**Hand-over note: overload relay for the 36 A starter**

The customer builds motor starters for pumps and fans. His contactor doesn't protect the motor, so he wants a three-pole thermal overload relay that hangs directly under it. He expects 100,000 a year. It is a mid-price product: buyers compare prices, but a false trip costs them more.

**Fit**
- Contactor: three M5 terminal screws, 17 mm apart, in entries 12 mm wide. They carry the relay; keep it under 250 g.
- Width up to 60 mm. Contactor connection to wiring face, up to 85 mm. Panel side to top of the controls, up to 105 mm.

**Duty**
- Adjustable from 24 to 36 A; 690 V between poles.
- IEC 60947-4-1, class 10A: holds at 1.05 times the setting, trips at 1.2 times, and trips in 2 to 10 s at 7.2 times. One overloaded phase is enough.
- Air from -5 to 55 °C; the trip current stays within 1.0 to 1.2 times the setting.
- At most 4 W a pole at 36 A, since the cabinets are full.

**Control side**
- One contact that opens on a trip and one that closes, 250 V and 3 A, each with an open gap of at least 0.8 mm.
- Reset by finger with at most 15 N, or automatic reset, selected from the operating face. A test without current.
- Controls stand a 40 N push.

**Wiring and safety**
- Motor wires 6 to 10 mm², 2.5 N m, 90 N pull. Control wires 0.75 to 1.5 mm², 1.0 N m, 40 N pull.
- No finger reaches a live screw from the operating face.
- Plastic that holds live parts is V-0.

Our shop and its suppliers cover moulding, stamping, turning, die casting, wire and spring forming, welding, brazing, plating, electronics and assembly.

## Design

## What the motor asks of the relay

The operating face is the top, the motor wires enter at the front, and the contactor is at the rear.

Heat goes with the square of the current, so the 36 A setting needs (36/24)² = 2.25 times the heating of 24 A. A stalled motor draws 7.2 × 36 = 259 A, and the relay must wait at least 2 s. The mechanical cases are a 90 N wire pull, 2.5 N m on a screw and 40 N on a button.

## Main choices

| Question | Chosen | Rejected | Why it loses |
|---|---|---|---|
| Heating | bimetal strip, 0.9 mΩ, with a wound heater, 1.5 mΩ | all 2.4 mΩ in the strip | 2.4 mΩ × 259² = 161 W into 1.25 J/K gives 129 K/s: it trips in 1 s |
| Place of the switch | above the poles | beside them | 60 - 3 × 17 leaves 9 mm, the width of one control terminal; four are needed, each with its wire from the front and its screw from above |
| Switching | over-centre toggle | contact moved by the strips | 1.1 mm of strip travel gives 0.57 mm through the lever, and the contact recloses on cooling |
| Setting | half-turn cam | M4 screw | 1.6 mm of adjustment takes 2.3 turns, which one round scale can't show |

## A strip that is slow enough

Each strip is TB1425 thermostat bimetal, 8 × 1.2 mm, free for 42.5 mm between its foot and the point where it pushes. It bends 14×10⁻⁶ × 42.5² / 1.2 = 0.021 mm/K. I estimate a trip travel of 1.1 mm at 24 A and 2.7 mm at 36 A; the latter needs 129 K.

At 259 A the strip takes 0.9 mΩ × 259² = 60 W. That is 48 K/s, so it trips after about 2.7 s, and slightly sooner with the heater's help. The 24 A setting is quicker: 173 A gives 21.5 K/s and 1.1 mm takes 52 K, so 2.4 s.

The heater is 1.8 mm CuNi1 wire, about 150 mm long, over a glass sleeve. It joins the fork near the strip's foot, where the strip hardly moves, and the strip near its tip. Current then returns down the strip to the terminal.

## From three strips to one snap

A sliding shifter has a tooth for each strip, so any one can trip the relay. In 55 °C air the strips reach about 185 °C, which calls for PPS rather than PBT.

The shifter pushes the lower end of a strip on the release lever, 23 mm below the pivot. The lever's finger, 12 mm below it, draws the release bar. The bar's toe pushes across the toggle spring, 2.9 mm below the movable plate's pivot. The spring pulls about 0.54 N/mm × 6 mm = 3.2 N. Once its line of pull crosses the pivot, the plate snaps through 30° and stays there.

The NO contact sits 5 mm above that pivot, so it has a gap of 5 × 0.524 = 2.6 mm. Play in the interlock slider lets the plate gather speed before it strikes the NC leaf. Until then the leaf holds itself shut with 0.18 N.

## Setting and warm air

The dial's cam has a 0.85 mm throw and moves the lever's pivot by 1.7 mm over 180°. An eccentric pin in the link shifts the same pivot by up to 0.8 mm each way for calibration, reached through a hole in the housing cover.

The strip on the lever is itself bimetal, TB20110, 0.35 mm thick. It follows the air at about 0.0185 mm/K against the main strips' 0.021. At 55 °C the error is 0.0025 × 35 = 0.09 mm.

## A reset that can't block a trip

The rod's cone moves the NO leaf, which pushes the plate back. Above the cone is a straight collar, so the leaf moves no further when the rod is held down or latched for automatic reset. The plate then stops about 3.5° beyond upright. It falls back from there when cool, but can still trip.

The test button's ramp advances 3 × 2.15/3.6 = 1.8 mm. After about 0.4 mm of play, it moves the release bar 1.4 mm.

## Carrying the wires and the relay

Forks 11 mm wide with 5.3 mm slots fit the contactor. Wings on the forks sit between case and rear cover, so a 90 N wire pull reaches them through the cover's four screws. On an outer pole the nearest screw takes most of it. Each main terminal bears on two shoulders in the case: 90 / (2 × 0.88 × 1.5) = 34 MPa.

Ribs on the rear cover straddle the partitions to lengthen the creepage path between phases.

Open at the front, the 14 mm bays would let a finger touch 690 V, and the 8.4 mm ones 250 V. So each guard carries a shield before every terminal, with a post that leaves a wire entry on either side: 5.5 × 5.6 mm for the motor wires, 3.4 × 4 mm for the control wires. A round 12 mm fingertip enters the larger by 6 - √(6² - 2.75²) = 0.7 mm, and the terminals lie at least 2 mm behind the shields' front.

## Materials and processes at 100,000 a year

| Pieces | Material | Process and its demands |
|---|---|---|
| Case, upper housing, two covers | PBT-GF30 V0 | moulded; drawn front to rear with 0.6° draft, slides for side features |
| Link, lever, bar, interlock slider | PBT-GF30 V0 | moulded; the lever is moulded over its bimetal |
| Top plate, guards, test button | PC V0 | moulded; slides form hooks, lugs and wire entries |
| Dial, reset rod, calibration pin | PA6 V0 | moulded; gates clear of working faces |
| Shifter | PPS-GF40 | plain two-plate mould |
| Main strips, compensator | TB1425, TB20110 | blanked with the active side always down, tumbled |
| Heaters | CuNi1 wire | wound; one end pressed flat for brazing |
| Forks; main terminals | copper; brass C260, both silvered | stamped and bent; inside radius one thickness |
| Four control terminals, one forming the toggle support | brass C260 | progressive die, drawn and tapped collars |
| Leaves, movable plate | phosphor bronze | blanked; leaves bent, the plate's pivot edges tumbled round |
| Dial spring | stainless 301 | blanked and bent |
| Four coil springs | spring steel | coiled |

Bought parts are captive M5 × 12 and M3.5 × 8 screws with clamps, six 2.2 × 9.5 tapping screws, four silver-nickel contacts and three glass sleeves.

## Closing the upper tier before joining the two

1. Sleeve each strip and braze on heater, terminal and fork.
2. Press the poles into the case from the rear, align the tips and lay in the shifter.
3. Fit slider, terminals with their contacts, release bar, dial, link and lever into the upper housing. Screw on its cover.
4. Add rod, button and their springs, then snap on the top plate.
5. Drop the upper tier through the gap in the case's ledges, slide it 7.8 mm forward and screw on the rear cover.
6. Fit the terminal screws, calibrate near 1.125 times the setting, then fit the guards and test.

## Check against the brief

| Target | Verdict |
|---|---|
| 60 × 85 × 105 mm | met: 54 × 75.5 × 94.7 mm |
| 250 g | met: 187 g |
| Contactor fit | met: 17 mm pitch, 11 mm forks, M5 slots |
| 24 to 36 A, class 10A, any one phase | to be tested; at 7.2 times about 2.7 s at 36 A and 2.4 s at 24 A, from which the heater's help and the tolerance of the travel have still to be taken before they are compared with 2 s |
| 1.0 to 1.2 times the setting, -5 to 55 °C | to be tested |
| 4 W a pole | missed: 3.8 W cold, an estimated 4.9 W warm. Strip and heater must both lose resistance until the warm pole has 4 / 36² = 3.1 mΩ, since a weaker heater alone would cut the trip time to 2.7 × 4 / 4.9 = 2.2 s, and further at 24 A; strip travel, cam and trip time have to be worked out anew |
| 690 V and 250 V insulation; 3 A contacts | to be tested |
| 0.8 mm contact gap | manual reset met: 1.8 mm NC, 2.6 mm NO; automatic missed: about 0.74 mm NC. The interlock slider needs less play; tests must show how little still lets the plate snap and the NO contact close, as the NC leaf then pushes back harder |
| Reset up to 15 N | met: about 7 N from the spring and 1 N at the leaf |
| Automatic reset, test | provided; to be tested |
| 40 N on controls | 18 MPa at the stops of rod and button; their supports and the dial to be tested |
| Wires, torque, pull | pull missed at the forks' necks, as shown below; the rest to be tested; a 10 mm² strand of about 4.1 mm is a tight fit between the M5 screw and the case's lip. The entries have to be tried with 10 and 1.5 mm² wire and with a test finger |
| Finger safety from the operating face | met: a round 12 mm fingertip sinks 2.4 and 1.1 mm into the 9.6 and 6.8 mm holes; the tightened screws lie 17 and 7.7 mm down, or about 3 and 1 mm less over the thickest wires |
| V-0 | met by the grades chosen |
| Mid-price | not costed |

I accept these weak spots, except the hot case, the forks and the NO contact's force:
- The reset margin is small. I expect about one relay in a hundred to fail its final test.
- In automatic reset the NO contact presses with only about 0.09 N, and less play in the slider lowers that. The NO leaf has to be worked out anew with the slider, for 3 A.
- At 36 A in 55 °C air, the case under the strips' feet may reach 148 °C, above the resin's 130 °C index. First samples must settle this. The case needs a V-0 resin with an index above 148 °C and tracking resistance for 690 V, at a higher price.
- The forks alone hold the relay. A 90 N wire pull acts 16 mm nearer the panel than their upper run. Shared evenly, it bends the necks with 90 × 16 / (3 × 5 × 1.5² / 6) = 256 MPa; half-hard copper yields at roughly 200 MPa. The necks must be wider or thicker, or the relay needs a second hold on the contactor.
- The dial's stop suits fingers or a small screwdriver, not a hard twist.
- There is no trip flag, and the button only tests.

## Hot case: no release yet

The model that follows still has the PBT case, 2.4 mΩ in strip and heater, the slider's full play with the weak NO leaf, and the 5 mm fork necks. All four hold up release: the first endangers people, the others miss the brief.

design.py (build123d, millimetres) builds the pieces and their assembly, and ends with product, the parts list, where each made piece names the folder of its shop programs. Part 1 of 2:

FILE: design.py
"""Three-pole bimetal thermal overload relay, 24 to 36 A. The wiring side faces -y, the dial +z."""
from math import acos, cos, degrees, hypot, radians, sin, tan

from build123d import *


DRAFT, TIGHT = 0.6, 0.1  # degrees; interference of the barbed terminals in their grooves
CUT = Mode.SUBTRACT
SIDES = (-1, 1)

# Case
WIDTH, DEPTH, HEIGHT = 54, 49.5, 66.5
PITCH = 17
POLES = (-PITCH, 0, PITCH)
KNEE, SOLE, FOOT_Y, EDGE_R = 30.5, 2, (7, 44), 0.9
BAY_W, BAY_FLOOR, SEAT_Y = 14, 31.3, (6, 7.5)
WALL_Y, SEAT_FLOOR = (18.8, 20.6), 25.2  # the wall between bays and pole chambers, and the hollow under the seats
CHAMBER_W, CHAMBER_FLOOR, COVER_Y = 15, 3.6, 47.5
LEDGE_X, LEDGE_Z, LEDGE_GAP = 20, 64.7, (38.2, 45.9)  # the upper housing's rails drop through this gap and slide under the ledges
PARTITIONS = (-PITCH / 2, PITCH / 2)
CASE_SCREWS, SCREW_L, BOSS_D, SCREW_HOLE = [(x, z) for z in (20, 53.5) for x in PARTITIONS], 9.5, 4.4, 1.8
BARRIER_T, BARRIER_H, BARRIER_GAP = 1, 2.5, 0.2  # the rear cover's ribs astride the partitions: 11 mm of creepage between phases
SKIRT_Z = 57.6  # the housing cover reaches down to here, under the rear cover
SCREW_CLEAR = 2.4  # both covers' openings for their screws
RECESS_X, RECESS_Y, RECESS_Z, POCKET_Z = 24, 4.7, (13, 29.5), (15, 23.2)
CATCH_Y, CATCH_H, CATCH_NOTCH, LUG_Z = (15.5, 17.5), 0.8, 1.2, (55.6, 58)

# Poles; x is measured from the middle of the pole
MAIN_T, MAIN_Y, MAIN_Z, MAIN_WING = 1.5, 11.7, 44.5, 7.2
MAIN_FRONT, MAIN_W, MAIN_COLLAR, MAIN_THREAD, MAIN_PITCH = 5.7, 11, 1.3, 5, 0.8
MAIN_LIP = 6.2  # the edge of the lips that hold the terminal's wings
STRAP_X, STRAP_Y, STRAP_FOOT = (-0.2, 5.3), 23, (12, 19)
STRIP_T, STRIP_W, STRIP_X, STRIP_Y, STRIP_NOTCH, STRIP_TIP = 1.2, 8, -1.9, 32.5, 56, 62.9
FLANGE_X, TAB_Y, TAB_Z = STRIP_X - (STRIP_T + MAIN_T) / 2, (STRIP_Y - STRIP_W / 2, STRIP_Y + STRIP_W / 2), (8, 11)  # the tab that holds the strip's root in the case
SLEEVE_T, SLEEVE_Z = 0.4, (20, 52)
WIRE_D, HEATER_Z, HALF_TURNS, RISE = 1.8, 22, 8, 4
LAP_L, LAP_T, LAP_W, LAP_RUN_OUT, BRAZE_GAP = 6, 0.4 * WIRE_D, 1.96 * WIRE_D, 1.2 * WIRE_D, 0.05  # the heater's flattened end
# The forks go under the contactor's M5 terminal screws
FORK_W, FORK_SLOT, FORK_NECK, FORK_HEAD, FORK_GAP = 11, 5.3, 5, 10, 7.5
FORK_PATH = [(75.5, 64.25), (63.5, 64.25), (59, 56.5), (COVER_Y - MAIN_T / 2, 56.5), (COVER_Y - MAIN_T / 2, 8.5)]
FORK_WING_W, FORK_WING_Z, FORK_HOLE = 12, (43.1, 47.6), WIRE_D + 0.1
SHIFTER_X, SHIFTER_Y, SHIFTER_Z, SHIFTER_TRAVEL = 19.5, (27.5, 45.8), (60.7, 62.2), 4.8
SPINE_Y, TOOTH_W, GROOVE_Z = (33, 37.8), 3.4, (60.35, 62.55)
COMP_ROOM_Z = 57.9  # the right partition stays under the compensator's tip wherever the calibration pin stands

# Upper housing
UPPER_W, UPPER_Y, UPPER_TOP, PLINTH_X, PLINTH_Z, LIP_Y, LIP_Z = 45, (19.5, COVER_Y), 89.2, 21.6, 69.3, 49.8, 88
RAIL_X, RAIL_Y, RAIL_Z = (18.3, 19.8, 21.3), (30.6, 37.9), (63.3, 64.65)
ROOM_X, ROOM_Y, ROOM_FLOOR = 21.2, (31.8, 46.1), 67.7  # the switch room
AUX_X, AUX_Y, AUX_Z, AUX_T = (-16.8, -6.5, 6.5, 16.8), 26.2, 76.5, 1  # terminals 98, 97, 95, 96, for 250 V
AUX_BAY_W, AUX_BAY_END, AUX_SEAT_Y, AUX_HEAD_W = 8.4, 30.4, (22.5, 23.6), 8.1
AUX_COLLAR, AUX_THREAD, AUX_PITCH = 0.9, 3.5, 0.6
AUX_SEAT_T, COLLAR_WAY, AUX_HEAD_END, AUX_LIP = 1.3, 4.8, 29.6, 3.7
AUX_LUG_Z = (83.4, 85)
AUX_CATCH_X, AUX_CATCH_Y, AUX_CATCH_DEPTH = (10, 13), (27.5, 29.5), 0.7
HOUSING_SCREWS = [(-19.2, 69.4), (19.2, 80.2)]
HOOK_W, HOOK_Z, BARB_Z, FRONT_HOOKS, REAR_HOOKS = 3, 84, 83.9, (-18.5, 18.5), (-10.4, 18.5)
PLATE_Y, PLATE_TOP = (31, 50.5), 90.5
GUARD_Y, GUARD_TOP, GUARD_T, GUARD_X, GUARD_HOLE = (3.5, 6, 18.7), 70.3, 1.5, 22.9, 9.6
GUARD_SIDE, GUARD_COLLAR, SKIRT_TAPER = 2.5, 5, 0.2
AUX_GUARD_Y, AUX_TOP, AUX_GUARD_T, AUX_GUARD_X, AUX_GUARD_HOLE = (20.3, 22.8, 30.6), 88.8, 1.3, 20.7, 6.8
# Tongues that hold the guards' rear edges down in windows of the bays' end walls
TONGUE_X, TONGUE_Z, AUX_TONGUE_X, AUX_TONGUE_Z = (4.6, 6.6), (63.8, 65), (18.9, 20.7), (86.4, 87.5)
# The guards' shields before the terminals: width, width of the post, and z of the foot, of the wire entries' ends and of the top
MAIN_SHIELD, AUX_SHIELD = (13.3, 3, (43.5, 46.1, 51.7, LUG_Z[0])), (7.9, 1.6, (75.2, 77.6, 81.6, AUX_LUG_Z[0]))

# Controls
DIAL_AT, DIAL_D, DIAL_Z, DIAL_TURN, INDEX = (10.8, 38.7), 11.5, 88.1, 90, 30
CAM_D, CAM_THROW, CAM_Z, NECK_D, DIAL_FLANGE, DIAL_LUG, DIAL_LUG_W = 4.2, 0.85, (-4.7, -2.1), 6, 12.4, 70, 3.6
GATE_FLAT = 5.7  # from the dial's axis to the flat on its flange
SHELF_W, SHELF_Z = 8.6, (85.9, 87.7)
ROD_AT, ROD_D, ROD_TOP, STROKE = (-3.8, 40.6), 5, 94.7, 3
ROD_SKIRT, ROD_CONE, ROD_CONE_R, ROD_COLLAR = 82.3, (83.6, 85.6), (2, 3.6), 87
AUTO_DEPTH, LAND_Z, LAND_SLOPE = 2.4, 88.55, 0.5
BUTTON_AT, BUTTON_TOP = (-18.6, 43.5), 94.3
BUTTON_SEAT, RAMP = 86, ((3, 77.2), (5.15, 80.8))  # the ramp's ends as (x from the button's axis, z)
GUIDE_D, GUIDE_HOLE, GUIDE_L, STEM_D = 1.8, 2, 3, 2.6  # the pins of rod and button
ROD_FLOOR, BUTTON_FLOOR, SPOT_D, SPOT_DEPTH, TAIL_TOP = 75, 78.9, 3.8, 0.4, AUX_Z + AUX_T  # their springs stand in spot faces

# Trip mechanism, as (x, z) or along y
LINK_AT, LINK_Y, LINK_L, POST_D = (4, 71), (37, 42.2), 12.6, 2.6
PIN_D, PIN_TIGHT, JOURNAL_D, PIN_THROW = 2.4, 0.09, 3, 0.8
LEVER_AT, LEVER_Y = (LINK_AT[0], LINK_AT[1] + LINK_L + PIN_THROW), (44.3, 45.8)
FINGER, FINGER_D = (-7.6, -12), 1.6  # from the lever's pivot
LEVER_PEG, ANCHOR_POST, PEG_D, LINK_SPRING_Y, PEG_LUG_Y = (7.6, -3.4), (19.4, 74), 1.6, 43, (41.8, 42.7)  # the peg from the lever's pivot
COMP_T, COMP_W, COMP_X, COMP_Y, COMP_Z, COMP_GRIP, COMP_HOLE = 0.35, 6, 4.1, 41.3, (-24.6, -3.2), (-5.3, -2.6), 1.2  # from the lever's pivot
BAR_X, BAR_Z, BAR_POST_TOP, BAR_TRAVEL = (-16.8, -15.6, -14.2), (ROOM_FLOOR, 69.6), 73.6, (-0.3, 2.5)  # x: its left end, and the right faces of neck and heel
TOE, TOE_H, TOE_R, TOE_Y, HORN, HORN_D = (-12.65, 73.4), 1.8, 2.5, (37.4, 39.6), (-14.35, 77.3), 1.4  # the toe always lies a little into the spring, which returns the bar
PIVOT, TOGGLE_Y, LEAN, SWING = (-11.5, 76.3), 38.2, 14, 30  # the movable plate leans left on its back stop, and swings right over centre
BLADE_T, BLADE_H, BLADE_HOOK, BLADE_TAB, BLADE_TIP, ROOF_GAP = 0.3, 10.3, 8.5, 6.8, 5, 0.4
CHEEK_Y, CHEEK_W, CHEEK_TOP, NOTCH_R = (33.8, 43.2), 2.8, 77, 0.3
SUPPORT_X, SUPPORT_Z, SUPPORT_Y, HOOK_HOLE = -16.1, 69, (35.3, 36.9), 1
WAIST, WAIST_SLOT, WAIST_SLANT = 1, 0.8, 20  # the toggle spring's anchor
TIP_D, TIP_H, TIP_CROWN = 2, 0.7, 0.2
LEAF_T, LEAF_Z, LEAF_R = 0.15, (68.3, 70.3), 0.6
NO_Y, NO_LEG_X, NO_LEG_Y, NO_LEAN, NO_PRELOAD, NO_TIP, NO_KNEE = (39.9, 42.3), -7.4, (33.3, 36.1), 2.5, 1, 10.6, 12
NO_NOSE = (-5.3, 82.85), (-6.45, 84.2)
NC_Y, NC_LEG_X, NC_LEAN, NC_PRELOAD, NC_L, NC_TIP, NC_PUSH = (32.2, 35.4), 13.8, 10, 5, 15.1, 11.9, 14.7
SLIDER_Y, SLIDER_Z, SLIDER_RIB_X, SLIDER_TRAVEL, SLIDER_SLOT = (32, 35), (82.8, 84.8), (-7, 3), (-0.3, 3.1), 1.15
# Coil springs: wire, outside diameter, active coils, free length (inside the hooks, if it has any)
TOGGLE_COIL, LINK_COIL = (0.3, 2.2, 22.25, 10.2), (0.3, 2.4, 15, 8.4)
ROD_COIL, BUTTON_COIL = (0.4, 3.6, 6, 9.5), (0.4, 3.6, 6, 9.3)
DIAL_SPRING_T, DIAL_SPRING_Y, DIAL_SPRING_SLOT, DIAL_SPRING_FREE = 0.12, (-6.7, 4.6), 6.3, 6
DIAL_SPRING_PATH = [(-6, 0.34), (-1, DIAL_SPRING_T / 2), (1, DIAL_SPRING_T / 2), (6, 0.34)]
# Captive terminal screws: length, and diameter and height of the head; their clamps: width, depth, thickness, height of the arches
MAIN_SCREW, AUX_SCREW = (12, 9.5, 3.7), (8, 7, 2.6)
MAIN_CLAMP, AUX_CLAMP = (12, 11, 1.2, 0.9), (7, 7, 0.9, 0.5)


def front(y):
    """Sketch plane at y, in x and z; a positive extrusion goes forward."""
    return Plane.XZ.offset(-y)


def span(us, vs, radius=0, mode=Mode.ADD):
    """A rectangle between limits, in the open sketch."""
    with Locations((sum(us) / 2, sum(vs) / 2)):
        size = abs(us[1] - us[0]), abs(vs[1] - vs[0])
        RectangleRounded(*size, radius, mode=mode) if radius else Rectangle(*size, mode=mode)


def block(xs, ys, zs, mode=Mode.ADD):
    """A box between limits, in the open part."""
    with Locations((sum(xs) / 2, sum(ys) / 2, sum(zs) / 2)):
        Box(*(abs(b - a) for a, b in (xs, ys, zs)), mode=mode)


def about(middle, size):
    return middle - size / 2, middle + size / 2


def outline(*points, mode=Mode.ADD):
    """A polygon, whichever way round its points run."""
    turn = sum(a[0] * b[1] - a[1] * b[0] for a, b in zip(points, points[1:] + points[:1]))
    Polygon(*(points if turn > 0 else points[::-1]), align=None, mode=mode)


def both_sides(*half):
    """The points of a symmetric outline, from those of its right half."""
    return *half, *((-u, v) for u, v in reversed(half))


def band(path, t, radius):
    """The edge view of strip t thick, bent along a centre line with that inside radius."""
    with BuildLine() as centre:
        FilletPolyline(*path, radius=radius + t / 2)
    trace(centre.line, line_width=t)


def lips(x, us, zs):
    """In a sketch: a lip over each edge of a terminal, sloped on top to steer the clamp square as it comes down."""
    for s in SIDES:
        inner, outer = (x + s * u for u in us)
        outline((inner, zs[0]), (outer, zs[0]), (outer, zs[1] + 2 * (us[1] - us[0])), (inner, zs[1]))


def make_case():
    half, inner = WIDTH / 2, PITCH + CHAMBER_W / 2
    with BuildPart() as case:
        with BuildSketch(Plane.YZ) as side:
            outline((FOOT_Y[0], 0), (FOOT_Y[1], 0), (FOOT_Y[1], SOLE), (DEPTH, SOLE), (DEPTH, HEIGHT), (0, HEIGHT), (0, KNEE), (FOOT_Y[0], 3.5))
            fillet(side.vertices().group_by(Axis.Y)[-1].sort_by(Axis.X)[0], 3)
        extrude(amount=half, both=True)
        fillet([e for e in case.edges() if abs(e.center().X) > half - 0.1 and (e.center().Y < FOOT_Y[0] + 0.1 or e.center().Z < 0.1)], EDGE_R)
        # Terminal bays, each with a seat for its terminal
        with BuildSketch(front(0)):
            for x in POLES:
                span(about(x, BAY_W), (BAY_FLOOR, HEIGHT + 3), 0.8)
        extrude(amount=-WALL_Y[0], taper=DRAFT, mode=CUT)
        chamfer([e for e in case.edges() if e.center().Y < 0.01 and abs(e.center().X) < half - 2 and BAY_FLOOR - 0.1 < e.center().Z < HEIGHT - 5], 0.5)
        for x in POLES:
            block(about(x, BAY_W + 1), (SEAT_Y[0], WALL_Y[0] + 0.5), (BAY_FLOOR - 1, MAIN_Z))
            with BuildSketch(front(WALL_Y[0])):
                lips(x, (MAIN_LIP, BAY_W / 2 + 0.2), (MAIN_Z - 0.5, MAIN_Z + MAIN_T + 0.9))
            extrude(amount=WALL_Y[0] - SEAT_Y[0], taper=DRAFT)
            with BuildSketch(Plane.YZ.offset(x)):  # label ramp
                outline((0.5, BAY_FLOOR - 0.5), (0.5, BAY_FLOOR + 0.1), (3, 33.1), (SEAT_Y[0], 33.2), (SEAT_Y[0], BAY_FLOOR - 0.5))
            extrude(amount=4.6, both=True)
        # Recessed foot with its cored pockets
        with BuildSketch(front(0)):
            span((-RECESS_X, RECESS_X), (-1, RECESS_Z[1]))
        extrude(amount=-RECESS_Y, taper=DRAFT, mode=CUT)
        block(about(0, 2 * RECESS_X - 0.2), (0, FOOT_Y[0]), (0, RECESS_Z[0]), CUT)
        with BuildSketch(front(RECESS_Y)):
            for xs in ((-RECESS_X + 0.2, -9.8), (-7.1, 7.1), (9.8, RECESS_X - 0.2)):
                span(xs, POCKET_Z, 0.8)
        extrude(amount=RECESS_Y - WALL_Y[0], taper=DRAFT, mode=CUT)
        with BuildSketch(front(FOOT_Y[0])):
            outline(*both_sides((6.9, 3.4), (6.9, 5.7), (12.5, 5.7), (12.5, 3.4), (20, 3.4), (20, 5.5), (23.8, 5.5), (23.8, 12.9),
                                (18.3, 12.9), (18.3, 6.2), (14.5, 6.2), (14.5, 12.9)))
        extrude(amount=FOOT_Y[0] - WALL_Y[0], taper=DRAFT, mode=CUT)
        block((-23.5, 23.5), FOOT_Y, (0, SOLE), CUT)
        block((-10.6, 10.6), (FOOT_Y[0], FOOT_Y[0] + 3), (0, SOLE))
        block((-2.8, 2.8), FOOT_Y, (0, 0.7), CUT)
        # Pole chambers, open to the rear and the top
        with BuildSketch(front(DEPTH)):
            for x in POLES:
                span(about(x, CHAMBER_W), (CHAMBER_FLOOR, HEIGHT + 3))
                span(about(x, 1.2), (0, FORK_PATH[-1][1] + 2.5), mode=CUT)  # the fork's leg stands in this rib
                for s in SIDES:  # and its wings lie on these
                    span((x + s * 4.9, x + s * 8), about(FORK_WING_Z[1], 2.2), mode=CUT)
            for s in SIDES:
                span((s * LEDGE_X, s * half), (LEDGE_Z + 0.2, HEIGHT + 3), mode=CUT)
            with Locations(*CASE_SCREWS):
                Circle(BOSS_D / 2, mode=CUT)
        extrude(amount=DEPTH - WALL_Y[1], taper=DRAFT, mode=CUT)
        block((-inner, inner), (COVER_Y, DEPTH), (CHAMBER_FLOOR, LEDGE_Z + 0.2), CUT)
        block((-LEDGE_X, LEDGE_X), (COVER_Y, DEPTH), (LEDGE_Z, HEIGHT), CUT)
        for x in POLES:
            block(about(x, FORK_NECK), (COVER_Y - MAIN_T, COVER_Y), (FORK_PATH[-1][1], 12), CUT)
            block(about(x, FORK_WING_W + 0.2), (COVER_Y - MAIN_T, COVER_Y), (FORK_WING_Z[0], FORK_WING_Z[1] + 0.1), CUT)
        for x in PARTITIONS:
            for s in SIDES:  # the rear cover's ribs pass behind the wings' rests
                block((x + s * (PITCH - CHAMBER_W) / 2, x + s * (PITCH - FORK_WING_W - 0.2) / 2), (COVER_Y - BARRIER_H - 0.2, COVER_Y), about(FORK_WING_Z[1], 2.4), CUT)
        with BuildSketch(front(COVER_Y)):  # groove of the shifter
            span((-12, 12), GROOVE_Z)
        extrude(amount=COVER_Y - SPINE_Y[0] + 0.2, taper=DRAFT, mode=CUT)
        with BuildSketch(front(COVER_Y)):  # the shifter's way in, and room for the compensator
            span((-12, 12), (GROOVE_Z[0], HEIGHT + 1))
            span((0, 12), (COMP_ROOM_Z, HEIGHT + 1))
        extrude(amount=11, taper=DRAFT, mode=CUT)
        block((-12, 12), (ROOM_Y[1], COVER_Y), (SKIRT_Z - 0.2, HEIGHT), CUT)
        block(about(0, 2 * RAIL_X[2] + 0.4), LEDGE_GAP, (LEDGE_Z, HEIGHT), CUT)
        with BuildSketch(front(COVER_Y)):
            with Locations(*CASE_SCREWS):
                Circle(SCREW_HOLE / 2)
        extrude(amount=SCREW_L - 1, taper=DRAFT, mode=CUT)
        with BuildSketch(front(WALL_Y[1])):  # the upper housing's rails butt on these when a wire is pulled
            for s in SIDES:
                span((s * LEDGE_X, s * (RAIL_X[2] + 0.3)), (RAIL_Z[0], LEDGE_Z + 0.4))
        extrude(amount=WALL_Y[1] - RAIL_Y[0], taper=DRAFT)
        # Hollow pedestals, whose slots grip the tabs under the strips' roots
        with BuildSketch(front(WALL_Y[1])):
            for x in POLES:
                span((x + FLANGE_X - 2.4, x), (CHAMBER_FLOOR - 0.5, TAB_Z[1]))
        extrude(amount=WALL_Y[1] - TAB_Y[1], taper=DRAFT)
        with BuildSketch(front(TAB_Y[1])):
            for x in POLES:
                span(about(x + FLANGE_X, 2.2), (CHAMBER_FLOOR + 0.2, TAB_Z[0] + 0.2))
        extrude(amount=TAB_Y[1] - WALL_Y[1], taper=DRAFT, mode=CUT)
        for x in POLES:
            block(about(x + FLANGE_X, MAIN_T - TIGHT), TAB_Y, (TAB_Z[0] - 0.2, TAB_Z[1]), CUT)
        # Hollow seats, with grooves that grip the terminals' edges
        with BuildSketch(front(WALL_Y[1])):
            for x in POLES:
                with Locations((x, 0)):
                    outline(*both_sides((6.9, SEAT_FLOOR), (6.9, MAIN_Z - 1.5), (5.6, MAIN_Z - 1.5), (5.6, MAIN_Z + 0.5)))
        extrude(amount=WALL_Y[1] - SEAT_Y[1], taper=DRAFT, mode=CUT)
        for x in POLES:
            with BuildSketch(Plane.YZ.offset(x)):
                outline((SEAT_Y[1], MAIN_Z + MAIN_T - 0.03), (SEAT_Y[1], MAIN_Z), (WALL_Y[1], MAIN_Z), (WALL_Y[1], MAIN_Z + MAIN_T + 0.1))
            extrude(amount=MAIN_WING - TIGHT / 2, both=True, mode=CUT)
        for s in SIDES:
            block((s * 22.7, s * half), (44.5, DEPTH), (HEIGHT, 69))  # rear shoulders
            block((s * 24, s * half), (47.7, DEPTH), (58, LEDGE_Z + 0.2), CUT)
            block((s * (half - 0.4), s * half), (18.5, 44.5), (63.7, HEIGHT), CUT)
            block((s * 23, s * 25.3), (0, GUARD_Y[0] + GUARD_T + 0.2), (LUG_Z[0] - 0.1, LUG_Z[1] + 0.1), CUT)  # for the guard's lugs
            block((s * (TONGUE_X[0] - 0.2), s * (TONGUE_X[1] + 0.15)), WALL_Y, (TONGUE_Z[0] - 0.2, TONGUE_Z[1] + 0.1), CUT)  # and its tongues
            with BuildSketch(Plane.YZ.offset(s * (half - 1.25))):  # the guard's catch
                outline((CATCH_Y[0] + 0.1, HEIGHT), (CATCH_Y[0] + 1.4, HEIGHT + CATCH_H), (CATCH_Y[1] - 0.1, HEIGHT + CATCH_H), (CATCH_Y[1] - 0.1, HEIGHT))
            extrude(amount=1.25, both=True)
    return case.part

def leaning(root, lean):
    """Gives (x, z) of a point, across and up, of a strip that leans to the left from its root."""
    a = radians(lean)
    return lambda across, up: (root[0] + across * cos(a) - up * sin(a), root[1] + across * sin(a) + up * cos(a))


on_blade = leaning(PIVOT, LEAN)
on_no_leaf = leaning((NO_LEG_X - (AUX_T + LEAF_T) / 2, LEAF_Z[1]), NO_LEAN)
on_nc_leaf = leaning((NC_LEG_X - (AUX_T + LEAF_T) / 2, LEAF_Z[1]), NC_LEAN)

def make_upper_housing():
    half = UPPER_W / 2
    with BuildPart() as housing:
        with BuildSketch(Plane.YZ) as side:
            outline((UPPER_Y[0], HEIGHT), (ROOM_Y[1], HEIGHT), (ROOM_Y[1], PLINTH_Z), (UPPER_Y[1], PLINTH_Z), (UPPER_Y[1], LIP_Z), (LIP_Y, LIP_Z),
                    (LIP_Y, UPPER_TOP), (PLATE_Y[0], UPPER_TOP), (PLATE_Y[0], AUX_TOP), (UPPER_Y[0], AUX_TOP))
            fillet(side.vertices().group_by(Axis.Y)[-2].sort_by(Axis.X)[0], 2.5)
        extrude(amount=half, both=True)
        chamfer([e for e in housing.edges() if abs(e.center().X) > half - 0.1 and e.center().Y < UPPER_Y[0] + 2], 0.4)
        for s in SIDES:
            block((s * PLINTH_X, s * half), (UPPER_Y[0], LIP_Y), (HEIGHT, PLINTH_Z), CUT)
            block((s * PLINTH_X, s * half), (39.5, 44.5), (HEIGHT, 70.5), CUT)
            with BuildSketch(front(RAIL_Y[0])):  # rail under the case's ledge
                span((s * RAIL_X[0], s * RAIL_X[1]), (RAIL_Z[0], HEIGHT))
                span((s * RAIL_X[0], s * RAIL_X[2]), RAIL_Z)
            extrude(amount=RAIL_Y[0] - RAIL_Y[1])
        # Four terminal bays, their seats cored from below
        with BuildSketch(front(UPPER_Y[0])):
            for x in AUX_X:
                span(about(x, AUX_BAY_W), (ROOM_FLOOR, UPPER_TOP + 2))
        extrude(amount=UPPER_Y[0] - AUX_BAY_END, taper=DRAFT, mode=CUT)
        for x in AUX_X:
            block(about(x, AUX_BAY_W + 0.2), (AUX_SEAT_Y[0], AUX_BAY_END), (HEIGHT, TAIL_TOP))
            with BuildSketch(front(AUX_BAY_END)):
                lips(x, (AUX_LIP, AUX_BAY_W / 2 + 0.1), (AUX_Z, TAIL_TOP + 0.7))
            extrude(amount=AUX_BAY_END - AUX_Y)
            block(about(x, AUX_HEAD_W + 0.05), (AUX_BAY_END, AUX_GUARD_Y[2] + 0.1), (AUX_TONGUE_Z[0] - 0.2, AUX_TOP), CUT)  # for the guard's collar
        with BuildSketch(Plane.XY.offset(HEIGHT)):
            for xs in ((-20.3, -12.7), (-10.6, -1), (1, 10.6), (12.7, 20.3)):
                span(xs, (AUX_SEAT_Y[1], AUX_BAY_END))
            for x in AUX_X:  # a rib behind each screw keeps its terminal from being pushed in
                span(about(x, 1.4), (AUX_Y + AUX_THREAD / 2 + 0.25, ROOM_Y[0]), mode=CUT)
        extrude(amount=AUX_Z - HEIGHT - AUX_SEAT_T, taper=DRAFT, mode=CUT)
        for x in AUX_X:
            block(about(x, COLLAR_WAY), (AUX_Y - (AUX_THREAD + AUX_T) / 2, ROOM_Y[0]), (AUX_Z - AUX_SEAT_T, AUX_Z), CUT)  # its end takes the wire's pull
            block(about(x, AUX_HEAD_W - TIGHT), (AUX_SEAT_Y[0], ROOM_Y[0]), (AUX_Z, TAIL_TOP), CUT)
        with BuildSketch(front(UPPER_Y[0])):  # groove of the middle barrier
            span(about(0, 2), (75.5, UPPER_TOP + 2), 0.9)
        extrude(amount=UPPER_Y[0] - AUX_BAY_END, taper=DRAFT, mode=CUT)
        for s in SIDES:  # for the guard's lugs, and for its barbs and tongues
            block((s * 20, s * 21.6), (UPPER_Y[0], AUX_GUARD_Y[0] + AUX_GUARD_T + 0.2), (AUX_LUG_Z[0] - 0.1, AUX_LUG_Z[1] + 0.1), CUT)
            block([s * x for x in AUX_CATCH_X], AUX_CATCH_Y, (AUX_TOP - AUX_CATCH_DEPTH, AUX_TOP), CUT)
            block((s * (AUX_TONGUE_X[0] - 0.2), s * (AUX_TONGUE_X[1] + 0.15)), (AUX_BAY_END, ROOM_Y[0]), (AUX_TONGUE_Z[0] - 0.2, AUX_TONGUE_Z[1] + 0.1), CUT)
        # The switch room, open to the rear and the top
        with BuildSketch(front(LIP_Y)):
            outline(*both_sides((20.3, ROOM_FLOOR - 0.1), (20.3, 71.7), (ROOM_X + 0.15, 71.7), (ROOM_X + 0.15, UPPER_TOP + 2)))
        extrude(amount=LIP_Y - ROOM_Y[0], taper=DRAFT, mode=CUT)
        block((-ROOM_X, ROOM_X), (ROOM_Y[1], LIP_Y), (PLINTH_Z, 72), CUT)
        block((7, 12.6), (COMP_Y - COMP_W / 2 - 0.6, ROOM_Y[1]), (HEIGHT, ROOM_FLOOR + 0.5), CUT)  # the compensator's slot
        with BuildSketch(front(ROOM_Y[0])):
            with Locations(*HOUSING_SCREWS):
                Circle(BOSS_D / 2)
            for s, (x, z) in zip(SIDES, HOUSING_SCREWS):
                span((x, s * (ROOM_X + 0.4)), about(z, 4))
            with Locations(ANCHOR_POST):
                Circle(PEG_D / 2 + 0.1)
        extrude(amount=ROOM_Y[0] - ROOM_Y[1], taper=DRAFT)
        with BuildSketch(front(ROOM_Y[1])):
            with Locations(*HOUSING_SCREWS):
                Circle(SCREW_HOLE / 2)
        extrude(amount=ROOM_Y[1] - ROOM_Y[0] - 0.5, taper=DRAFT, mode=CUT)
        with BuildSketch(front(ROOM_Y[0])):  # the link's post; the movable plate's back stop, and a roof that keeps it in its notches
            with Locations(LINK_AT):
                Circle(2)
            low, high, (left, right) = on_blade(-BLADE_T / 2, BLADE_H - 1), on_blade(-BLADE_T / 2, (BLADE_H + ROOF_GAP) / cos(radians(LEAN))), (PIVOT[0] - 4.3, PIVOT[0] + 3)
            outline(low, high, (right, high[1]), (right, high[1] + 1.3), (left, high[1] + 1.3), (left, low[1]))
            span(about(0.3, 1.2), (ROOM_FLOOR - 0.5, SLIDER_Z[0] - 0.5))  # barrier between the NO and the NC circuit
            span((-ROOM_X - 0.5, -19.8), (AUX_Z - 1.4, AUX_Z))  # ledge under the toggle support's tail
        extrude(amount=ROOM_Y[0] - LINK_Y[0] + 0.15, taper=DRAFT)
        with BuildSketch(front(ROOM_Y[0])):  # braces the spring's post, as far as the hook allows
            span((ANCHOR_POST[0], ROOM_X + 0.4), about(ANCHOR_POST[1], 1.2))
        extrude(amount=ROOM_Y[0] - LINK_SPRING_Y + LINK_COIL[1] / 2 + 0.3, taper=DRAFT)
        with BuildSketch(front(LINK_Y[0] - 0.15)):
            with Locations(LINK_AT):
                Circle(POST_D / 2 - 0.05)
        extrude(amount=-8.5, taper=DRAFT)
        with BuildSketch(front(ROOM_Y[0])):  # the rod's table, whose end guides the release bar
            span(about(ROD_AT[0], 5), (ROOM_FLOOR - 0.5, ROD_FLOOR + SPOT_DEPTH))
            span(about(ROD_AT[0], 2.4), (ROOM_FLOOR - 1, ROD_FLOOR - 1.8), mode=CUT)
        extrude(amount=ROOM_Y[0] - LEVER_Y[0] + 0.2, taper=DRAFT)
        with BuildSketch(front(ROOM_Y[0])):  # the button's shelf
            span((-ROOM_X - 0.5, BUTTON_AT[0] + 2.3), (TAIL_TOP, BUTTON_FLOOR + SPOT_DEPTH))
        extrude(amount=ROOM_Y[0] - ROOM_Y[1] + 0.1, taper=DRAFT)
        for place, z in ((ROD_AT, ROD_FLOOR), (BUTTON_AT, BUTTON_FLOOR)):
            with Locations((*place, z + SPOT_DEPTH)):
                CounterBoreHole(GUIDE_HOLE / 2, SPOT_D / 2, SPOT_DEPTH, 2.5)
        for z in (SLIDER_Z[0] - 0.75, SLIDER_Z[1] + 0.75):
            block(SLIDER_RIB_X, (ROOM_Y[0], SLIDER_Y[1] + 0.1), about(z, 1.2))
        for x in FRONT_HOOKS:
            block(about(x, HOOK_W), (ROOM_Y[0], ROOM_Y[0] + 0.6), (HOOK_Z, HOOK_Z + 1.2))
        with BuildSketch(Plane.XY.offset(SHELF_Z[0])):  # the dial's shelf
            span(about(DIAL_AT[0], SHELF_W), (ROOM_Y[0], DIAL_AT[1]))
            with Locations(DIAL_AT):
                Circle(SHELF_W / 2)
                Circle(NECK_D / 2 + 0.1, mode=CUT)
        extrude(amount=SHELF_Z[1] - SHELF_Z[0])
    return housing.part


def make_rear_cover():
    half, channel, ring = PITCH + CHAMBER_W / 2 - 0.15, PITCH - CHAMBER_W + 2 * BARRIER_GAP, BOSS_D / 2 + BARRIER_GAP
    with BuildPart() as cover:
        with BuildSketch(front(COVER_Y)):
            span((-half, half), (CHAMBER_FLOOR + 0.15, 63))
            for x in POLES:
                span(about(x, FORK_NECK + 0.3), (54.2, 64), mode=CUT)
            with Locations(*CASE_SCREWS):
                Circle(SCREW_CLEAR / 2, mode=CUT)
        extrude(amount=COVER_Y - DEPTH)
        with BuildSketch(front(COVER_Y)):  # barriers astride the partitions and round their bosses
            for wall, mode in ((BARRIER_T, Mode.ADD), (0, CUT)):
                for x in PARTITIONS:
                    span(about(x, channel + 2 * wall), (CHAMBER_FLOOR + 0.6, SKIRT_Z - 0.3), mode=mode)
                with Locations(*CASE_SCREWS):
                    Circle(ring + wall, mode=mode)
        extrude(amount=BARRIER_H)
        with BuildSketch(front(DEPTH)):  # wells round the screw heads that lie between the forks
            with Locations(*CASE_SCREWS[2:]):
                Circle(ring + BARRIER_T)
                Circle(ring, mode=CUT)
        extrude(amount=-BARRIER_H)
        with BuildSketch(front(COVER_Y)):  # these ribs keep a pushed wire from driving the main terminals back
            for x in POLES:
                span((x + 3.9, x + 6.4), (36, 42))
        extrude(amount=COVER_Y - STRAP_Y - MAIN_T / 2 - 0.1, taper=DRAFT)
    return cover.part


def make_housing_cover():  # its skirt ties the upper housing to the case
    with BuildPart() as cover:
        with BuildSketch(front(ROOM_Y[1])):
            outline(*both_sides((24.2, SKIRT_Z), (24.2, LEDGE_Z), (19.7, LEDGE_Z), (19.7, 66.7), (21.1, 66.7), (21.1, UPPER_TOP)))
            for s, (x, z) in zip(SIDES, HOUSING_SCREWS):  # open slots for the screws, which leave no thin web at the edge
                with Locations((x + s * SCREW_CLEAR, z)):
                    SlotCenterToCenter(2 * SCREW_CLEAR, SCREW_CLEAR, mode=CUT)
            with Locations(LEVER_AT):  # a screwdriver reaches the calibration pin here
                Circle(JOURNAL_D / 2 - 0.2, mode=CUT)
        extrude(amount=ROOM_Y[1] - UPPER_Y[1])
        block((HOUSING_SCREWS[0][0] + 2.6, 21.1), (UPPER_Y[1], DEPTH), (66.7, 68.2))
        with BuildSketch(front(ROOM_Y[1])):  # holds the end of the link's post
            with Locations(LINK_AT):
                Circle(2.4)
                Circle(POST_D / 2, mode=CUT)
        extrude(amount=ROOM_Y[1] - LINK_Y[1] - 0.2, taper=DRAFT)
        block((BAR_X[2] + BAR_TRAVEL[1], -6), (LEVER_Y[0], ROOM_Y[1]), (BAR_Z[1] + 0.3, BAR_Z[1] + 1.5))  # keeps the release bar down, and ends its travel
        for x in REAR_HOOKS:
            block(about(x, HOOK_W), (ROOM_Y[1] - 0.6, ROOM_Y[1]), (HOOK_Z, HOOK_Z + 1.2))
    return cover.part


def make_top_plate():
    with BuildPart() as land:  # the room under one sloping land of the rod's bayonet
        block((0, 4.5), (0, 4.5), (ROD_COLLAR, UPPER_TOP))
        split(bisect_by=Plane((0, 0, LAND_Z), z_dir=(LAND_SLOPE, -LAND_SLOPE, hypot(1, 1))), keep=Keep.BOTTOM)
    with BuildPart() as plate:
        with BuildSketch(Plane.XY.offset(UPPER_TOP)):
            span(about(0, UPPER_W), PLATE_Y, 0.5)
        extrude(amount=PLATE_TOP - UPPER_TOP)
        chamfer(plate.edges().group_by(Axis.Z)[-1], 0.3)
        # Underneath: a stiffening rib, the button's guides, a locating tab, the slider's keeper and four snap hooks
        block((REAR_HOOKS[0] + HOOK_W, REAR_HOOKS[1] - HOOK_W), (UPPER_Y[1] + 0.15, UPPER_Y[1] + 1.35), (UPPER_TOP - 2.5, UPPER_TOP))
        with BuildSketch(Plane.XY.offset(UPPER_TOP)):
            span((-14.3, -13.1), (42.4, ROOM_Y[1] - 0.1))
            span((0.15 - ROOM_X, -15.5), (39.2, 40.4))
            span((ROOM_X - 1.4, ROOM_X - 0.15), (37, 41))
            span((-1, 3), (SLIDER_Y[1] + 0.25, SLIDER_Y[1] + 1.45))
        extrude(amount=-5.6, taper=DRAFT)
        for xs, wall, s in ((FRONT_HOOKS, ROOM_Y[0], 1), (REAR_HOOKS, ROOM_Y[1], -1)):
            for x in xs:
                with BuildSketch(Plane.YZ.offset(x)):
                    outline(*((wall + s * y, z) for y, z in ((0.7, UPPER_TOP), (0.7, BARB_Z), (0.08, BARB_Z), (0.08, BARB_Z - 0.3),
                                                             (0.8, HOOK_Z - 1.4), (1.8, HOOK_Z - 1.4), (1.9, UPPER_TOP))))
                extrude(amount=HOOK_W / 2, both=True)
        with Locations((*DIAL_AT, UPPER_TOP - 0.5)):  # the dial's stops
            for s in SIDES:
                with Locations(Rot(0, 0, DIAL_LUG + s * DIAL_TURN) * Pos(6.1, s * (DIAL_LUG_W / 2 + 1.2))):
                    Box(3, 2.4, 1)
            Cylinder(DIAL_FLANGE / 2 + 0.15, 1, mode=CUT)
        # The rod's bayonet: pushed and turned, its ribs ride down two lands into notches; let go halfway, they slide back
        with BuildSketch(Plane.XY.offset(UPPER_TOP)):
            with Locations(ROD_AT):
                Circle(4.2)
        extrude(amount=ROD_COLLAR - UPPER_TOP)
        with Locations((*ROD_AT, 0)):
            with PolarLocations(0, 2):
                add(land.part, mode=CUT)
            block((-4.5, 4.5), (-0.7, 0.7), (ROD_COLLAR, PLATE_TOP - AUTO_DEPTH), CUT)
        with BuildSketch(Plane.XY.offset(PLATE_TOP)):
            with Locations(DIAL_AT):
                Circle(DIAL_D / 2)
            with Locations(BUTTON_AT):
                Circle(2.9)
        extrude(amount=UPPER_TOP - PLATE_TOP, mode=CUT)
        with BuildSketch(Plane.XY.offset(PLATE_TOP)):
            with Locations(ROD_AT):
                Circle(ROD_D / 2 + 0.1)
                Rectangle(1.4, 8.6)
        extrude(amount=ROD_COLLAR - PLATE_TOP, mode=CUT)
        with BuildSketch(Plane.XY.offset(PLATE_TOP)):  # the index that the dial is read against
            with Locations(Pos(*DIAL_AT) * Rot(0, 0, INDEX) * Pos(7.9, 0)):
                RegularPolygon(1.2, 3, rotation=180)
        extrude(amount=-0.3, mode=CUT)
    return plate.part


def tongue(ys, zs):
    """In a sketch along y and z: a tongue with a lead-in on top."""
    outline((ys[0], zs[0]), (ys[1], zs[0]), (ys[1], zs[0] + 0.4), (ys[1] - 0.8, zs[1]), (ys[0], zs[1]))


def shield(x, ys, width, post, zs):
    """In a part: a shield that hangs from a guard's skirt and leaves a wire entry on each side of its post."""
    foot, low, high, top = zs
    block(about(x, width), ys, (high, top))
    block(about(x, post), ys, (low, high))
    block(about(x, width), ys, (foot, low))


def make_main_guard():
    half, under = WIDTH / 2, GUARD_TOP - GUARD_T
    with BuildPart() as guard:
        with BuildSketch(Plane.XY.offset(HEIGHT)):
            span((-half, half), GUARD_Y[1:], 0.4)
        extrude(amount=GUARD_TOP - HEIGHT, taper=DRAFT)
        block((GUARD_SIDE - half, half - GUARD_SIDE), (GUARD_Y[1] + GUARD_T, GUARD_Y[2]), (HEIGHT, under), CUT)
        block((-half, half), CATCH_Y, (HEIGHT, HEIGHT + CATCH_NOTCH), CUT)
        block((-GUARD_X, GUARD_X), (GUARD_Y[0], GUARD_Y[1] + 1), (under, GUARD_TOP))
        block((-GUARD_X + GUARD_T, GUARD_X - GUARD_T), (GUARD_Y[0], GUARD_Y[1] + GUARD_T), (HEIGHT, under), CUT)
        with BuildSketch(Plane.YZ):  # skirt
            outline((GUARD_Y[0], under), (GUARD_Y[0], LUG_Z[0]), (GUARD_Y[0] + GUARD_T, LUG_Z[0]), (GUARD_Y[0] + GUARD_T + SKIRT_TAPER, under))
        extrude(amount=GUARD_X, both=True)
        for s in SIDES:
            block((s * (GUARD_X - GUARD_T), s * GUARD_X), (GUARD_Y[0], GUARD_Y[1] + 1), (HEIGHT, under))
            block((s * GUARD_X, s * 25.1), (GUARD_Y[0], GUARD_Y[0] + GUARD_T), LUG_Z)
        with BuildSketch(Plane.XY.offset(under)):  # rib behind the groove
            span((-3.8, 3.8), (GUARD_Y[0] + 0.5, 6.8))
        extrude(amount=LUG_Z[0] - under, taper=DRAFT)
        with BuildSketch(Plane.XY.offset(under)):  # collars that guide the screwdriver
            with Locations(*((x, MAIN_Y) for x in POLES)):
                Circle(GUARD_HOLE / 2 + 1.3)
        extrude(amount=-GUARD_COLLAR, taper=DRAFT)
        for x in POLES:
            block(about(x, 7), (GUARD_Y[0] + GUARD_T, 7.5), (under - GUARD_COLLAR, under))
        with BuildSketch(Plane.XY.offset(under - GUARD_COLLAR)):
            for x in POLES:
                span(about(x, 5.4), (MAIN_Y, GUARD_Y[2]))
        extrude(amount=GUARD_COLLAR, taper=DRAFT, mode=CUT)
        for s in SIDES:
            with BuildSketch(Plane.XY.offset(under)):
                span([s * x for x in TONGUE_X], (MAIN_Y + 1, GUARD_Y[2] - 0.05))
            extrude(amount=TONGUE_Z[0] - under, taper=DRAFT)
            with BuildSketch(Plane.YZ.offset(s * sum(TONGUE_X) / 2)):
                tongue((GUARD_Y[2] - 1, WALL_Y[1]), TONGUE_Z)
            extrude(amount=(TONGUE_X[1] - TONGUE_X[0]) / 2 - 0.1, both=True)
        with BuildSketch(Plane.XY.offset(GUARD_TOP)):
            with Locations(*((x, MAIN_Y) for x in POLES)):
                Circle(GUARD_HOLE / 2)
        extrude(amount=-GUARD_T - GUARD_COLLAR, taper=DRAFT, mode=CUT)
        with Locations((0, GUARD_Y[0] - 0.6, HEIGHT)):  # the groove, and the notch at its foot
            Cylinder(2.6, 25, mode=CUT)
        block((-2.5, 2.5), (GUARD_Y[0], 7), (LUG_Z[0], LUG_Z[0] + 2.2), CUT)
        with BuildSketch(front(GUARD_Y[0])):  # slots for the barriers
            for s in SIDES:
                span(about(s * PITCH / 2, 3.7), (LUG_Z[0] - 2, HEIGHT + 0.7), 1.2)
        extrude(amount=-GUARD_T - 0.3, mode=CUT)
        for s in SIDES:
            block(about(s * PITCH / 2, 3.7), GUARD_Y[1:], (HEIGHT - 1, HEIGHT), CUT)
        for x in POLES:
            shield(x, (GUARD_Y[0], GUARD_Y[0] + GUARD_T), *MAIN_SHIELD)
    return guard.part

def make_aux_guard():
    y0, y1, y2 = AUX_GUARD_Y
    with BuildPart() as guard:
        with BuildSketch(Plane.XY.offset(AUX_TOP)):
            span(about(0, UPPER_W), (y1, y2), 0.8)
            span((-AUX_GUARD_X, AUX_GUARD_X), (y0, y2))
        extrude(amount=AUX_GUARD_T)
        with BuildSketch(Plane.YZ):  # skirt
            outline((y0, AUX_TOP), (y0, AUX_LUG_Z[0]), (y0 + AUX_GUARD_T, AUX_LUG_Z[0]), (y0 + AUX_GUARD_T + SKIRT_TAPER / 2, AUX_TOP))
        extrude(amount=AUX_GUARD_X, both=True)
        fillet(guard.edges().group_by(Axis.Z)[-1], 0.4)
        for x in AUX_X:  # half collars behind the holes
            block(about(x, 2 * (AUX_TONGUE_X[1] - AUX_X[3])), (AUX_Y + 0.9, y2), (AUX_TONGUE_Z[0], AUX_TOP))
        for s in SIDES:
            barrier, tip = s * (AUX_X[2] + AUX_X[3]) / 2, AUX_TOP - AUX_CATCH_DEPTH + 0.1
            block((s * AUX_GUARD_X, s * 21.45), (y0, y0 + AUX_GUARD_T), AUX_LUG_Z)
            block(about(barrier, 2.3), (y0, y1), (AUX_LUG_Z[0], AUX_TOP), CUT)
            with BuildSketch(Plane.YZ.offset(barrier)):  # barb
                outline((AUX_CATCH_Y[0] + 0.2, AUX_TOP), (AUX_CATCH_Y[0] + 0.2, tip), (AUX_CATCH_Y[0] + 0.7, tip), (AUX_CATCH_Y[1] - 0.1, AUX_TOP))
            extrude(amount=1.3, both=True)
            with BuildSketch(Plane.YZ.offset(s * sum(AUX_TONGUE_X) / 2)):
                tongue((y2, ROOM_Y[0]), AUX_TONGUE_Z)
            extrude(amount=(AUX_TONGUE_X[1] - AUX_TONGUE_X[0]) / 2, both=True)
        with BuildSketch(Plane.XY.offset(AUX_LUG_Z[0])):
            span((-2.55, 2.55), (y0 - 2, y1 - 0.5), 0.8)
            with Locations(*((x, AUX_Y) for x in AUX_X)):
                Circle(AUX_GUARD_HOLE / 2)
        extrude(amount=10, mode=CUT)
        for x in AUX_X:
            shield(x, (y0, y0 + AUX_GUARD_T), *AUX_SHIELD)
    return guard.part

def make_dial():
    with BuildPart() as dial:
        with BuildSketch(Plane.XZ):
            outline((0, 1.5), (DIAL_D / 2 - 0.15, 1.5), (DIAL_D / 2 - 0.15, UPPER_TOP - DIAL_Z), (DIAL_FLANGE / 2, UPPER_TOP - DIAL_Z),
                    (DIAL_FLANGE / 2, 0), (NECK_D / 2, 0), (NECK_D / 2, CAM_Z[1]), (0, CAM_Z[1]))
        revolve(axis=Axis.Z)
        block(about(0, DIAL_FLANGE), (-DIAL_FLANGE, -GATE_FLAT), (0, UPPER_TOP - DIAL_Z), CUT)  # keeps the gate's vestige clear of the stops
        with Locations((0, -CAM_THROW, sum(CAM_Z) / 2)):  # cam
            Cylinder(CAM_D / 2, CAM_Z[1] - CAM_Z[0])
        with BuildSketch(Plane.XY.offset(CAM_Z[0])):
            with Locations((0, -CAM_THROW)):
                Circle(1)
        extrude(amount=4, taper=DRAFT, mode=CUT)
        with Locations(Rot(0, 0, DIAL_LUG) * Pos(6.05, 0, 0.5)):  # stop lug
            Box(2, DIAL_LUG_W, 1)
        with Locations((0, 0, 1.5)):
            Box(4.4, 1, 1.8, mode=CUT)
            Box(1, 4.4, 1.8, mode=CUT)
            for amps in range(24, 37, 2):  # the strips bend with the square of the current
                share = (amps**2 - 24**2) / (36**2 - 24**2)
                with Locations(Rot(0, 0, INDEX - DIAL_TURN + degrees(acos(1 - 2 * share))) * Pos(4.4, 0)):
                    Box(1.6, 0.4, 0.4, mode=CUT)
    return dial.part


def stem(seat, floor):
    """The half section from a spring's seat down: the stem that ends the stroke, and the pointed pin that guides."""
    r, end = GUIDE_D / 2, floor - GUIDE_L
    return (STEM_D / 2 + 0.04, seat), (STEM_D / 2, floor + STROKE), (r, floor + STROKE), (r - 0.06, end + 0.6), (r - 0.45, end), (0, end)


def make_reset_rod():
    r = ROD_D / 2
    with BuildPart() as rod:
        with BuildSketch(Plane.XZ):  # below the plate: a straight collar, so that a held rod cannot stop a trip, the resetting cone, and the skirt that the NO leaf rests on
            outline((0, ROD_TOP), (r - 0.35, ROD_TOP), (r - 0.08, ROD_TOP - 0.3), (r, ROD_COLLAR), (ROD_CONE_R[1], ROD_COLLAR), (ROD_CONE_R[1], ROD_CONE[1]),
                    (ROD_CONE_R[0], ROD_CONE[0]), (ROD_CONE_R[0], ROD_SKIRT), *stem(ROD_SKIRT, ROD_FLOOR))
        revolve(axis=Axis.Z)
        block((-0.55, 0.55), (-3.35, 3.35), (ROD_COLLAR, PLATE_TOP))
        with BuildSketch(Plane.XY.offset(ROD_TOP)):
            for angle in (50, 140):
                Rectangle(ROD_D + 1, 1.1, rotation=angle)
        extrude(amount=-1.8, mode=CUT)
        with BuildSketch(Plane.XY.offset(ROD_TOP)):  # flutes
            with PolarLocations(r, 2, 50):
                Rectangle(1.6, 1.1)
            Circle(0.7)
        extrude(amount=ROD_COLLAR - ROD_TOP, taper=DRAFT, mode=CUT)
    return rod.part


def make_test_button():
    with BuildPart() as button:
        with BuildSketch(Plane.XZ) as section:
            outline((0, BUTTON_TOP), (2.65, BUTTON_TOP), (2.55, BUTTON_TOP - 1.2), (2, BUTTON_TOP - 2.4), (2, BUTTON_SEAT), *stem(BUTTON_SEAT, BUTTON_FLOOR))
            fillet(section.vertices().group_by(Axis.Y)[-1].sort_by(Axis.X)[-1], 0.4)
        revolve(axis=Axis.Z)
        block((-2.5, 4.15), (-2.9, 2.45), (UPPER_TOP - 1.5, UPPER_TOP))  # shoulder
        with BuildSketch(front(-1)):  # leg, whose ramp drives the release bar
            outline((2.4, UPPER_TOP - 1), (2.4, RAMP[0][1]), *RAMP, *((x, RAMP[1][1] + 1.2) for x in (RAMP[1][0], 4.15)), (4.15, UPPER_TOP - 1))
        extrude(amount=-3.3)
    return button.part


def make_shifter():  # a comb whose teeth the strips push; its back pushes the compensator; both have lead-ins
    push, (y0, y1) = LEVER_AT[0] + COMP_X - COMP_T / 2, SHIFTER_Y
    with BuildPart() as shifter:
        with BuildSketch(Plane.XY.offset(SHIFTER_Z[0])):
            span((-SHIFTER_X, SHIFTER_X), SPINE_Y)
            outline((-SHIFTER_X, SPINE_Y[1]), (push, SPINE_Y[1]), (push, y1 - 2), (push - 2, y1), (-SHIFTER_X, y1))
            with Locations(*((x + STRIP_X + STRIP_T / 2, 0) for x in POLES)):
                outline((0, SPINE_Y[0]), (0, y0 + 1.5), (1.5, y0), (TOOTH_W, y0), (TOOTH_W, SPINE_Y[0]))
        extrude(amount=SHIFTER_Z[1] - SHIFTER_Z[0])
    return shifter.part


def make_adjusting_link():  # its nose lies on the dial's cam
    nose = DIAL_AT[0] - CAM_D / 2 - LINK_AT[0] + 0.04
    with BuildPart() as link:
        with BuildSketch(front(LINK_Y[1])):
            Circle(2.5)
            span((-1.2, 1.2), (0, LINK_L))
            with Locations((0, LINK_L)):
                Circle(2.5)
            with Locations((nose / 2, LINK_L + PIN_THROW)):
                SlotOverall(nose, 1.6)
        extrude(amount=LINK_Y[1] - LINK_Y[0], taper=DRAFT)
        with BuildSketch(front(LINK_Y[1])):
            Circle(POST_D / 2 + 0.05)
            with Locations((0, LINK_L)):
                Circle(PIN_D / 2)
        extrude(amount=LINK_Y[1] - LINK_Y[0], mode=CUT)
    return link.part


def make_calibration_pin():  # turned stiffly in the link, it shifts the lever's pivot by 0.8 mm each way, and the trip with it
    with BuildPart() as pin:
        with BuildSketch(front(LINK_Y[1])):  # four narrow lands grip the link without splitting it
            Circle((PIN_D + PIN_TIGHT) / 2)
            Rectangle(PIN_D - 0.4, PIN_D - 0.4, rotation=45, mode=Mode.INTERSECT)
        extrude(amount=4.5)
        with BuildSketch(front(LINK_Y[1])):
            with Locations((0, PIN_THROW)):
                Circle(JOURNAL_D / 2)
        extrude(amount=LINK_Y[1] - LEVER_Y[1])
        block((-2, 2), about(LEVER_Y[1], 1.6), about(PIN_THROW, 0.6), CUT)
    return pin.part


def make_compensator():  # bimetal DIN 1715 TB20110, active side to -x, 0.019 mm a kelvin at the shifter
    with BuildPart() as strip:
        with BuildSketch(Plane.YZ.offset(COMP_X)):
            span(about(COMP_Y, COMP_W), COMP_Z, 0.5)
            with Locations((COMP_Y, (COMP_GRIP[0] + COMP_Z[1]) / 2)):
                Circle(COMP_HOLE / 2, mode=CUT)
        extrude(amount=COMP_T / 2, both=True)
    return strip.part


def make_release_lever():  # moulded over the compensator; its finger hooks behind the release bar's post
    (x, z), r = FINGER, FINGER_D / 2
    with BuildPart() as lever:
        with BuildSketch(front(LEVER_Y[1])):
            Circle(2.5)
            outline((-2, 1), (x - r, z + 4.4), (x - r, z), (x + r - 0.3, z), (x + r - 0.3, z + 2.8), (x + 2.1, z + 3.4),
                    *((u, COMP_GRIP[0]) for u in about(COMP_X, 2.8)), LEVER_PEG, (2, 0))
            with Locations(FINGER):
                Circle(r)
            with Locations(LEVER_PEG):
                Circle(PEG_D / 2)
        extrude(amount=LEVER_Y[1] - LEVER_Y[0])
        with BuildSketch(front(LEVER_Y[0])):
            span(about(COMP_X, 2.8), COMP_GRIP)
        extrude(amount=COMP_W + 0.9, taper=DRAFT)
        with BuildSketch(front(LEVER_Y[0])):
            Circle(2.5)
            with Locations(LEVER_PEG):
                Circle(PEG_D / 2)
        extrude(amount=LEVER_Y[0] - LINK_Y[1] - 0.15)
        block(about(LEVER_PEG[0], 0.9), PEG_LUG_Y, (LEVER_PEG[1] - 0.5, LEVER_PEG[1] + 1.4))  # keeps the spring's hook on the peg
        with BuildSketch(front(LEVER_Y[1])):
            Circle(JOURNAL_D / 2 + 0.1)
        extrude(amount=4, mode=CUT)
        add(make_compensator(), mode=CUT)
    return lever.part


def make_release_bar():  # its toe pushes square across the toggle spring, well below the plate's pivot, so that the plate snaps
    (left, neck, heel), post, toe_z = BAR_X, LEVER_AT[0] + FINGER[0] + FINGER_D / 2, about(TOE[1], TOE_H)
    with BuildPart() as bar:
        with BuildSketch(front(LEVER_Y[1])):
            span((left, post), BAR_Z)
            span((post, post + 1.4), (BAR_Z[0], BAR_POST_TOP))
            span((left, heel), (BAR_Z[0], toe_z[0]))
            span((left, neck), toe_z)
            outline((left, toe_z[1]), (neck, toe_z[1]), (HORN[0] + 0.6, HORN[1] - 0.3), (HORN[0] - 0.6, HORN[1]))  # the test button drives this horn
            with Locations(HORN):
                Circle(HORN_D / 2)
        extrude(amount=LEVER_Y[1] - LEVER_Y[0])
        block((left, neck), (TOE_Y[1], LEVER_Y[0]), toe_z)
        with BuildSketch(front(TOE_Y[1])):  # crowned, so that it spans the spring's coils
            with Locations((TOE[0] - TOE_R, TOE[1])):
                Circle(TOE_R)
            span((left, TOE[0] + 1), toe_z, mode=Mode.INTERSECT)
        extrude(amount=TOE_Y[1] - TOE_Y[0])
    return bar.part


def make_interlock_slider():  # its fork rides on the movable plate; once that has snapped through the fork's play, its nose strikes the NC leaf open
    fork, nose = on_blade(-BLADE_T / 2, BLADE_TAB)[0], on_nc_leaf(-LEAF_T / 2 - 0.62, NC_PUSH)
    back_stop = SLIDER_RIB_X[1] - SLIDER_TRAVEL[0]
    with BuildPart() as slider:
        with BuildSketch(front(SLIDER_Y[0])):
            span((fork, back_stop + 1.8), SLIDER_Z)
            span((back_stop + 0.3, nose[0]), about(nose[1], 1.2))
            with Locations(nose):
                Circle(0.6)
            span((fork - 1.2, SLIDER_RIB_X[0] - SLIDER_TRAVEL[1]), (82.2, SLIDER_Z[1]))
            span((fork, fork + SLIDER_SLOT), (82, 83.5), mode=CUT)
            span((back_stop, back_stop + 1.5), (81.8, SLIDER_Z[0]))
        extrude(amount=SLIDER_Y[0] - SLIDER_Y[1])
    return slider.part
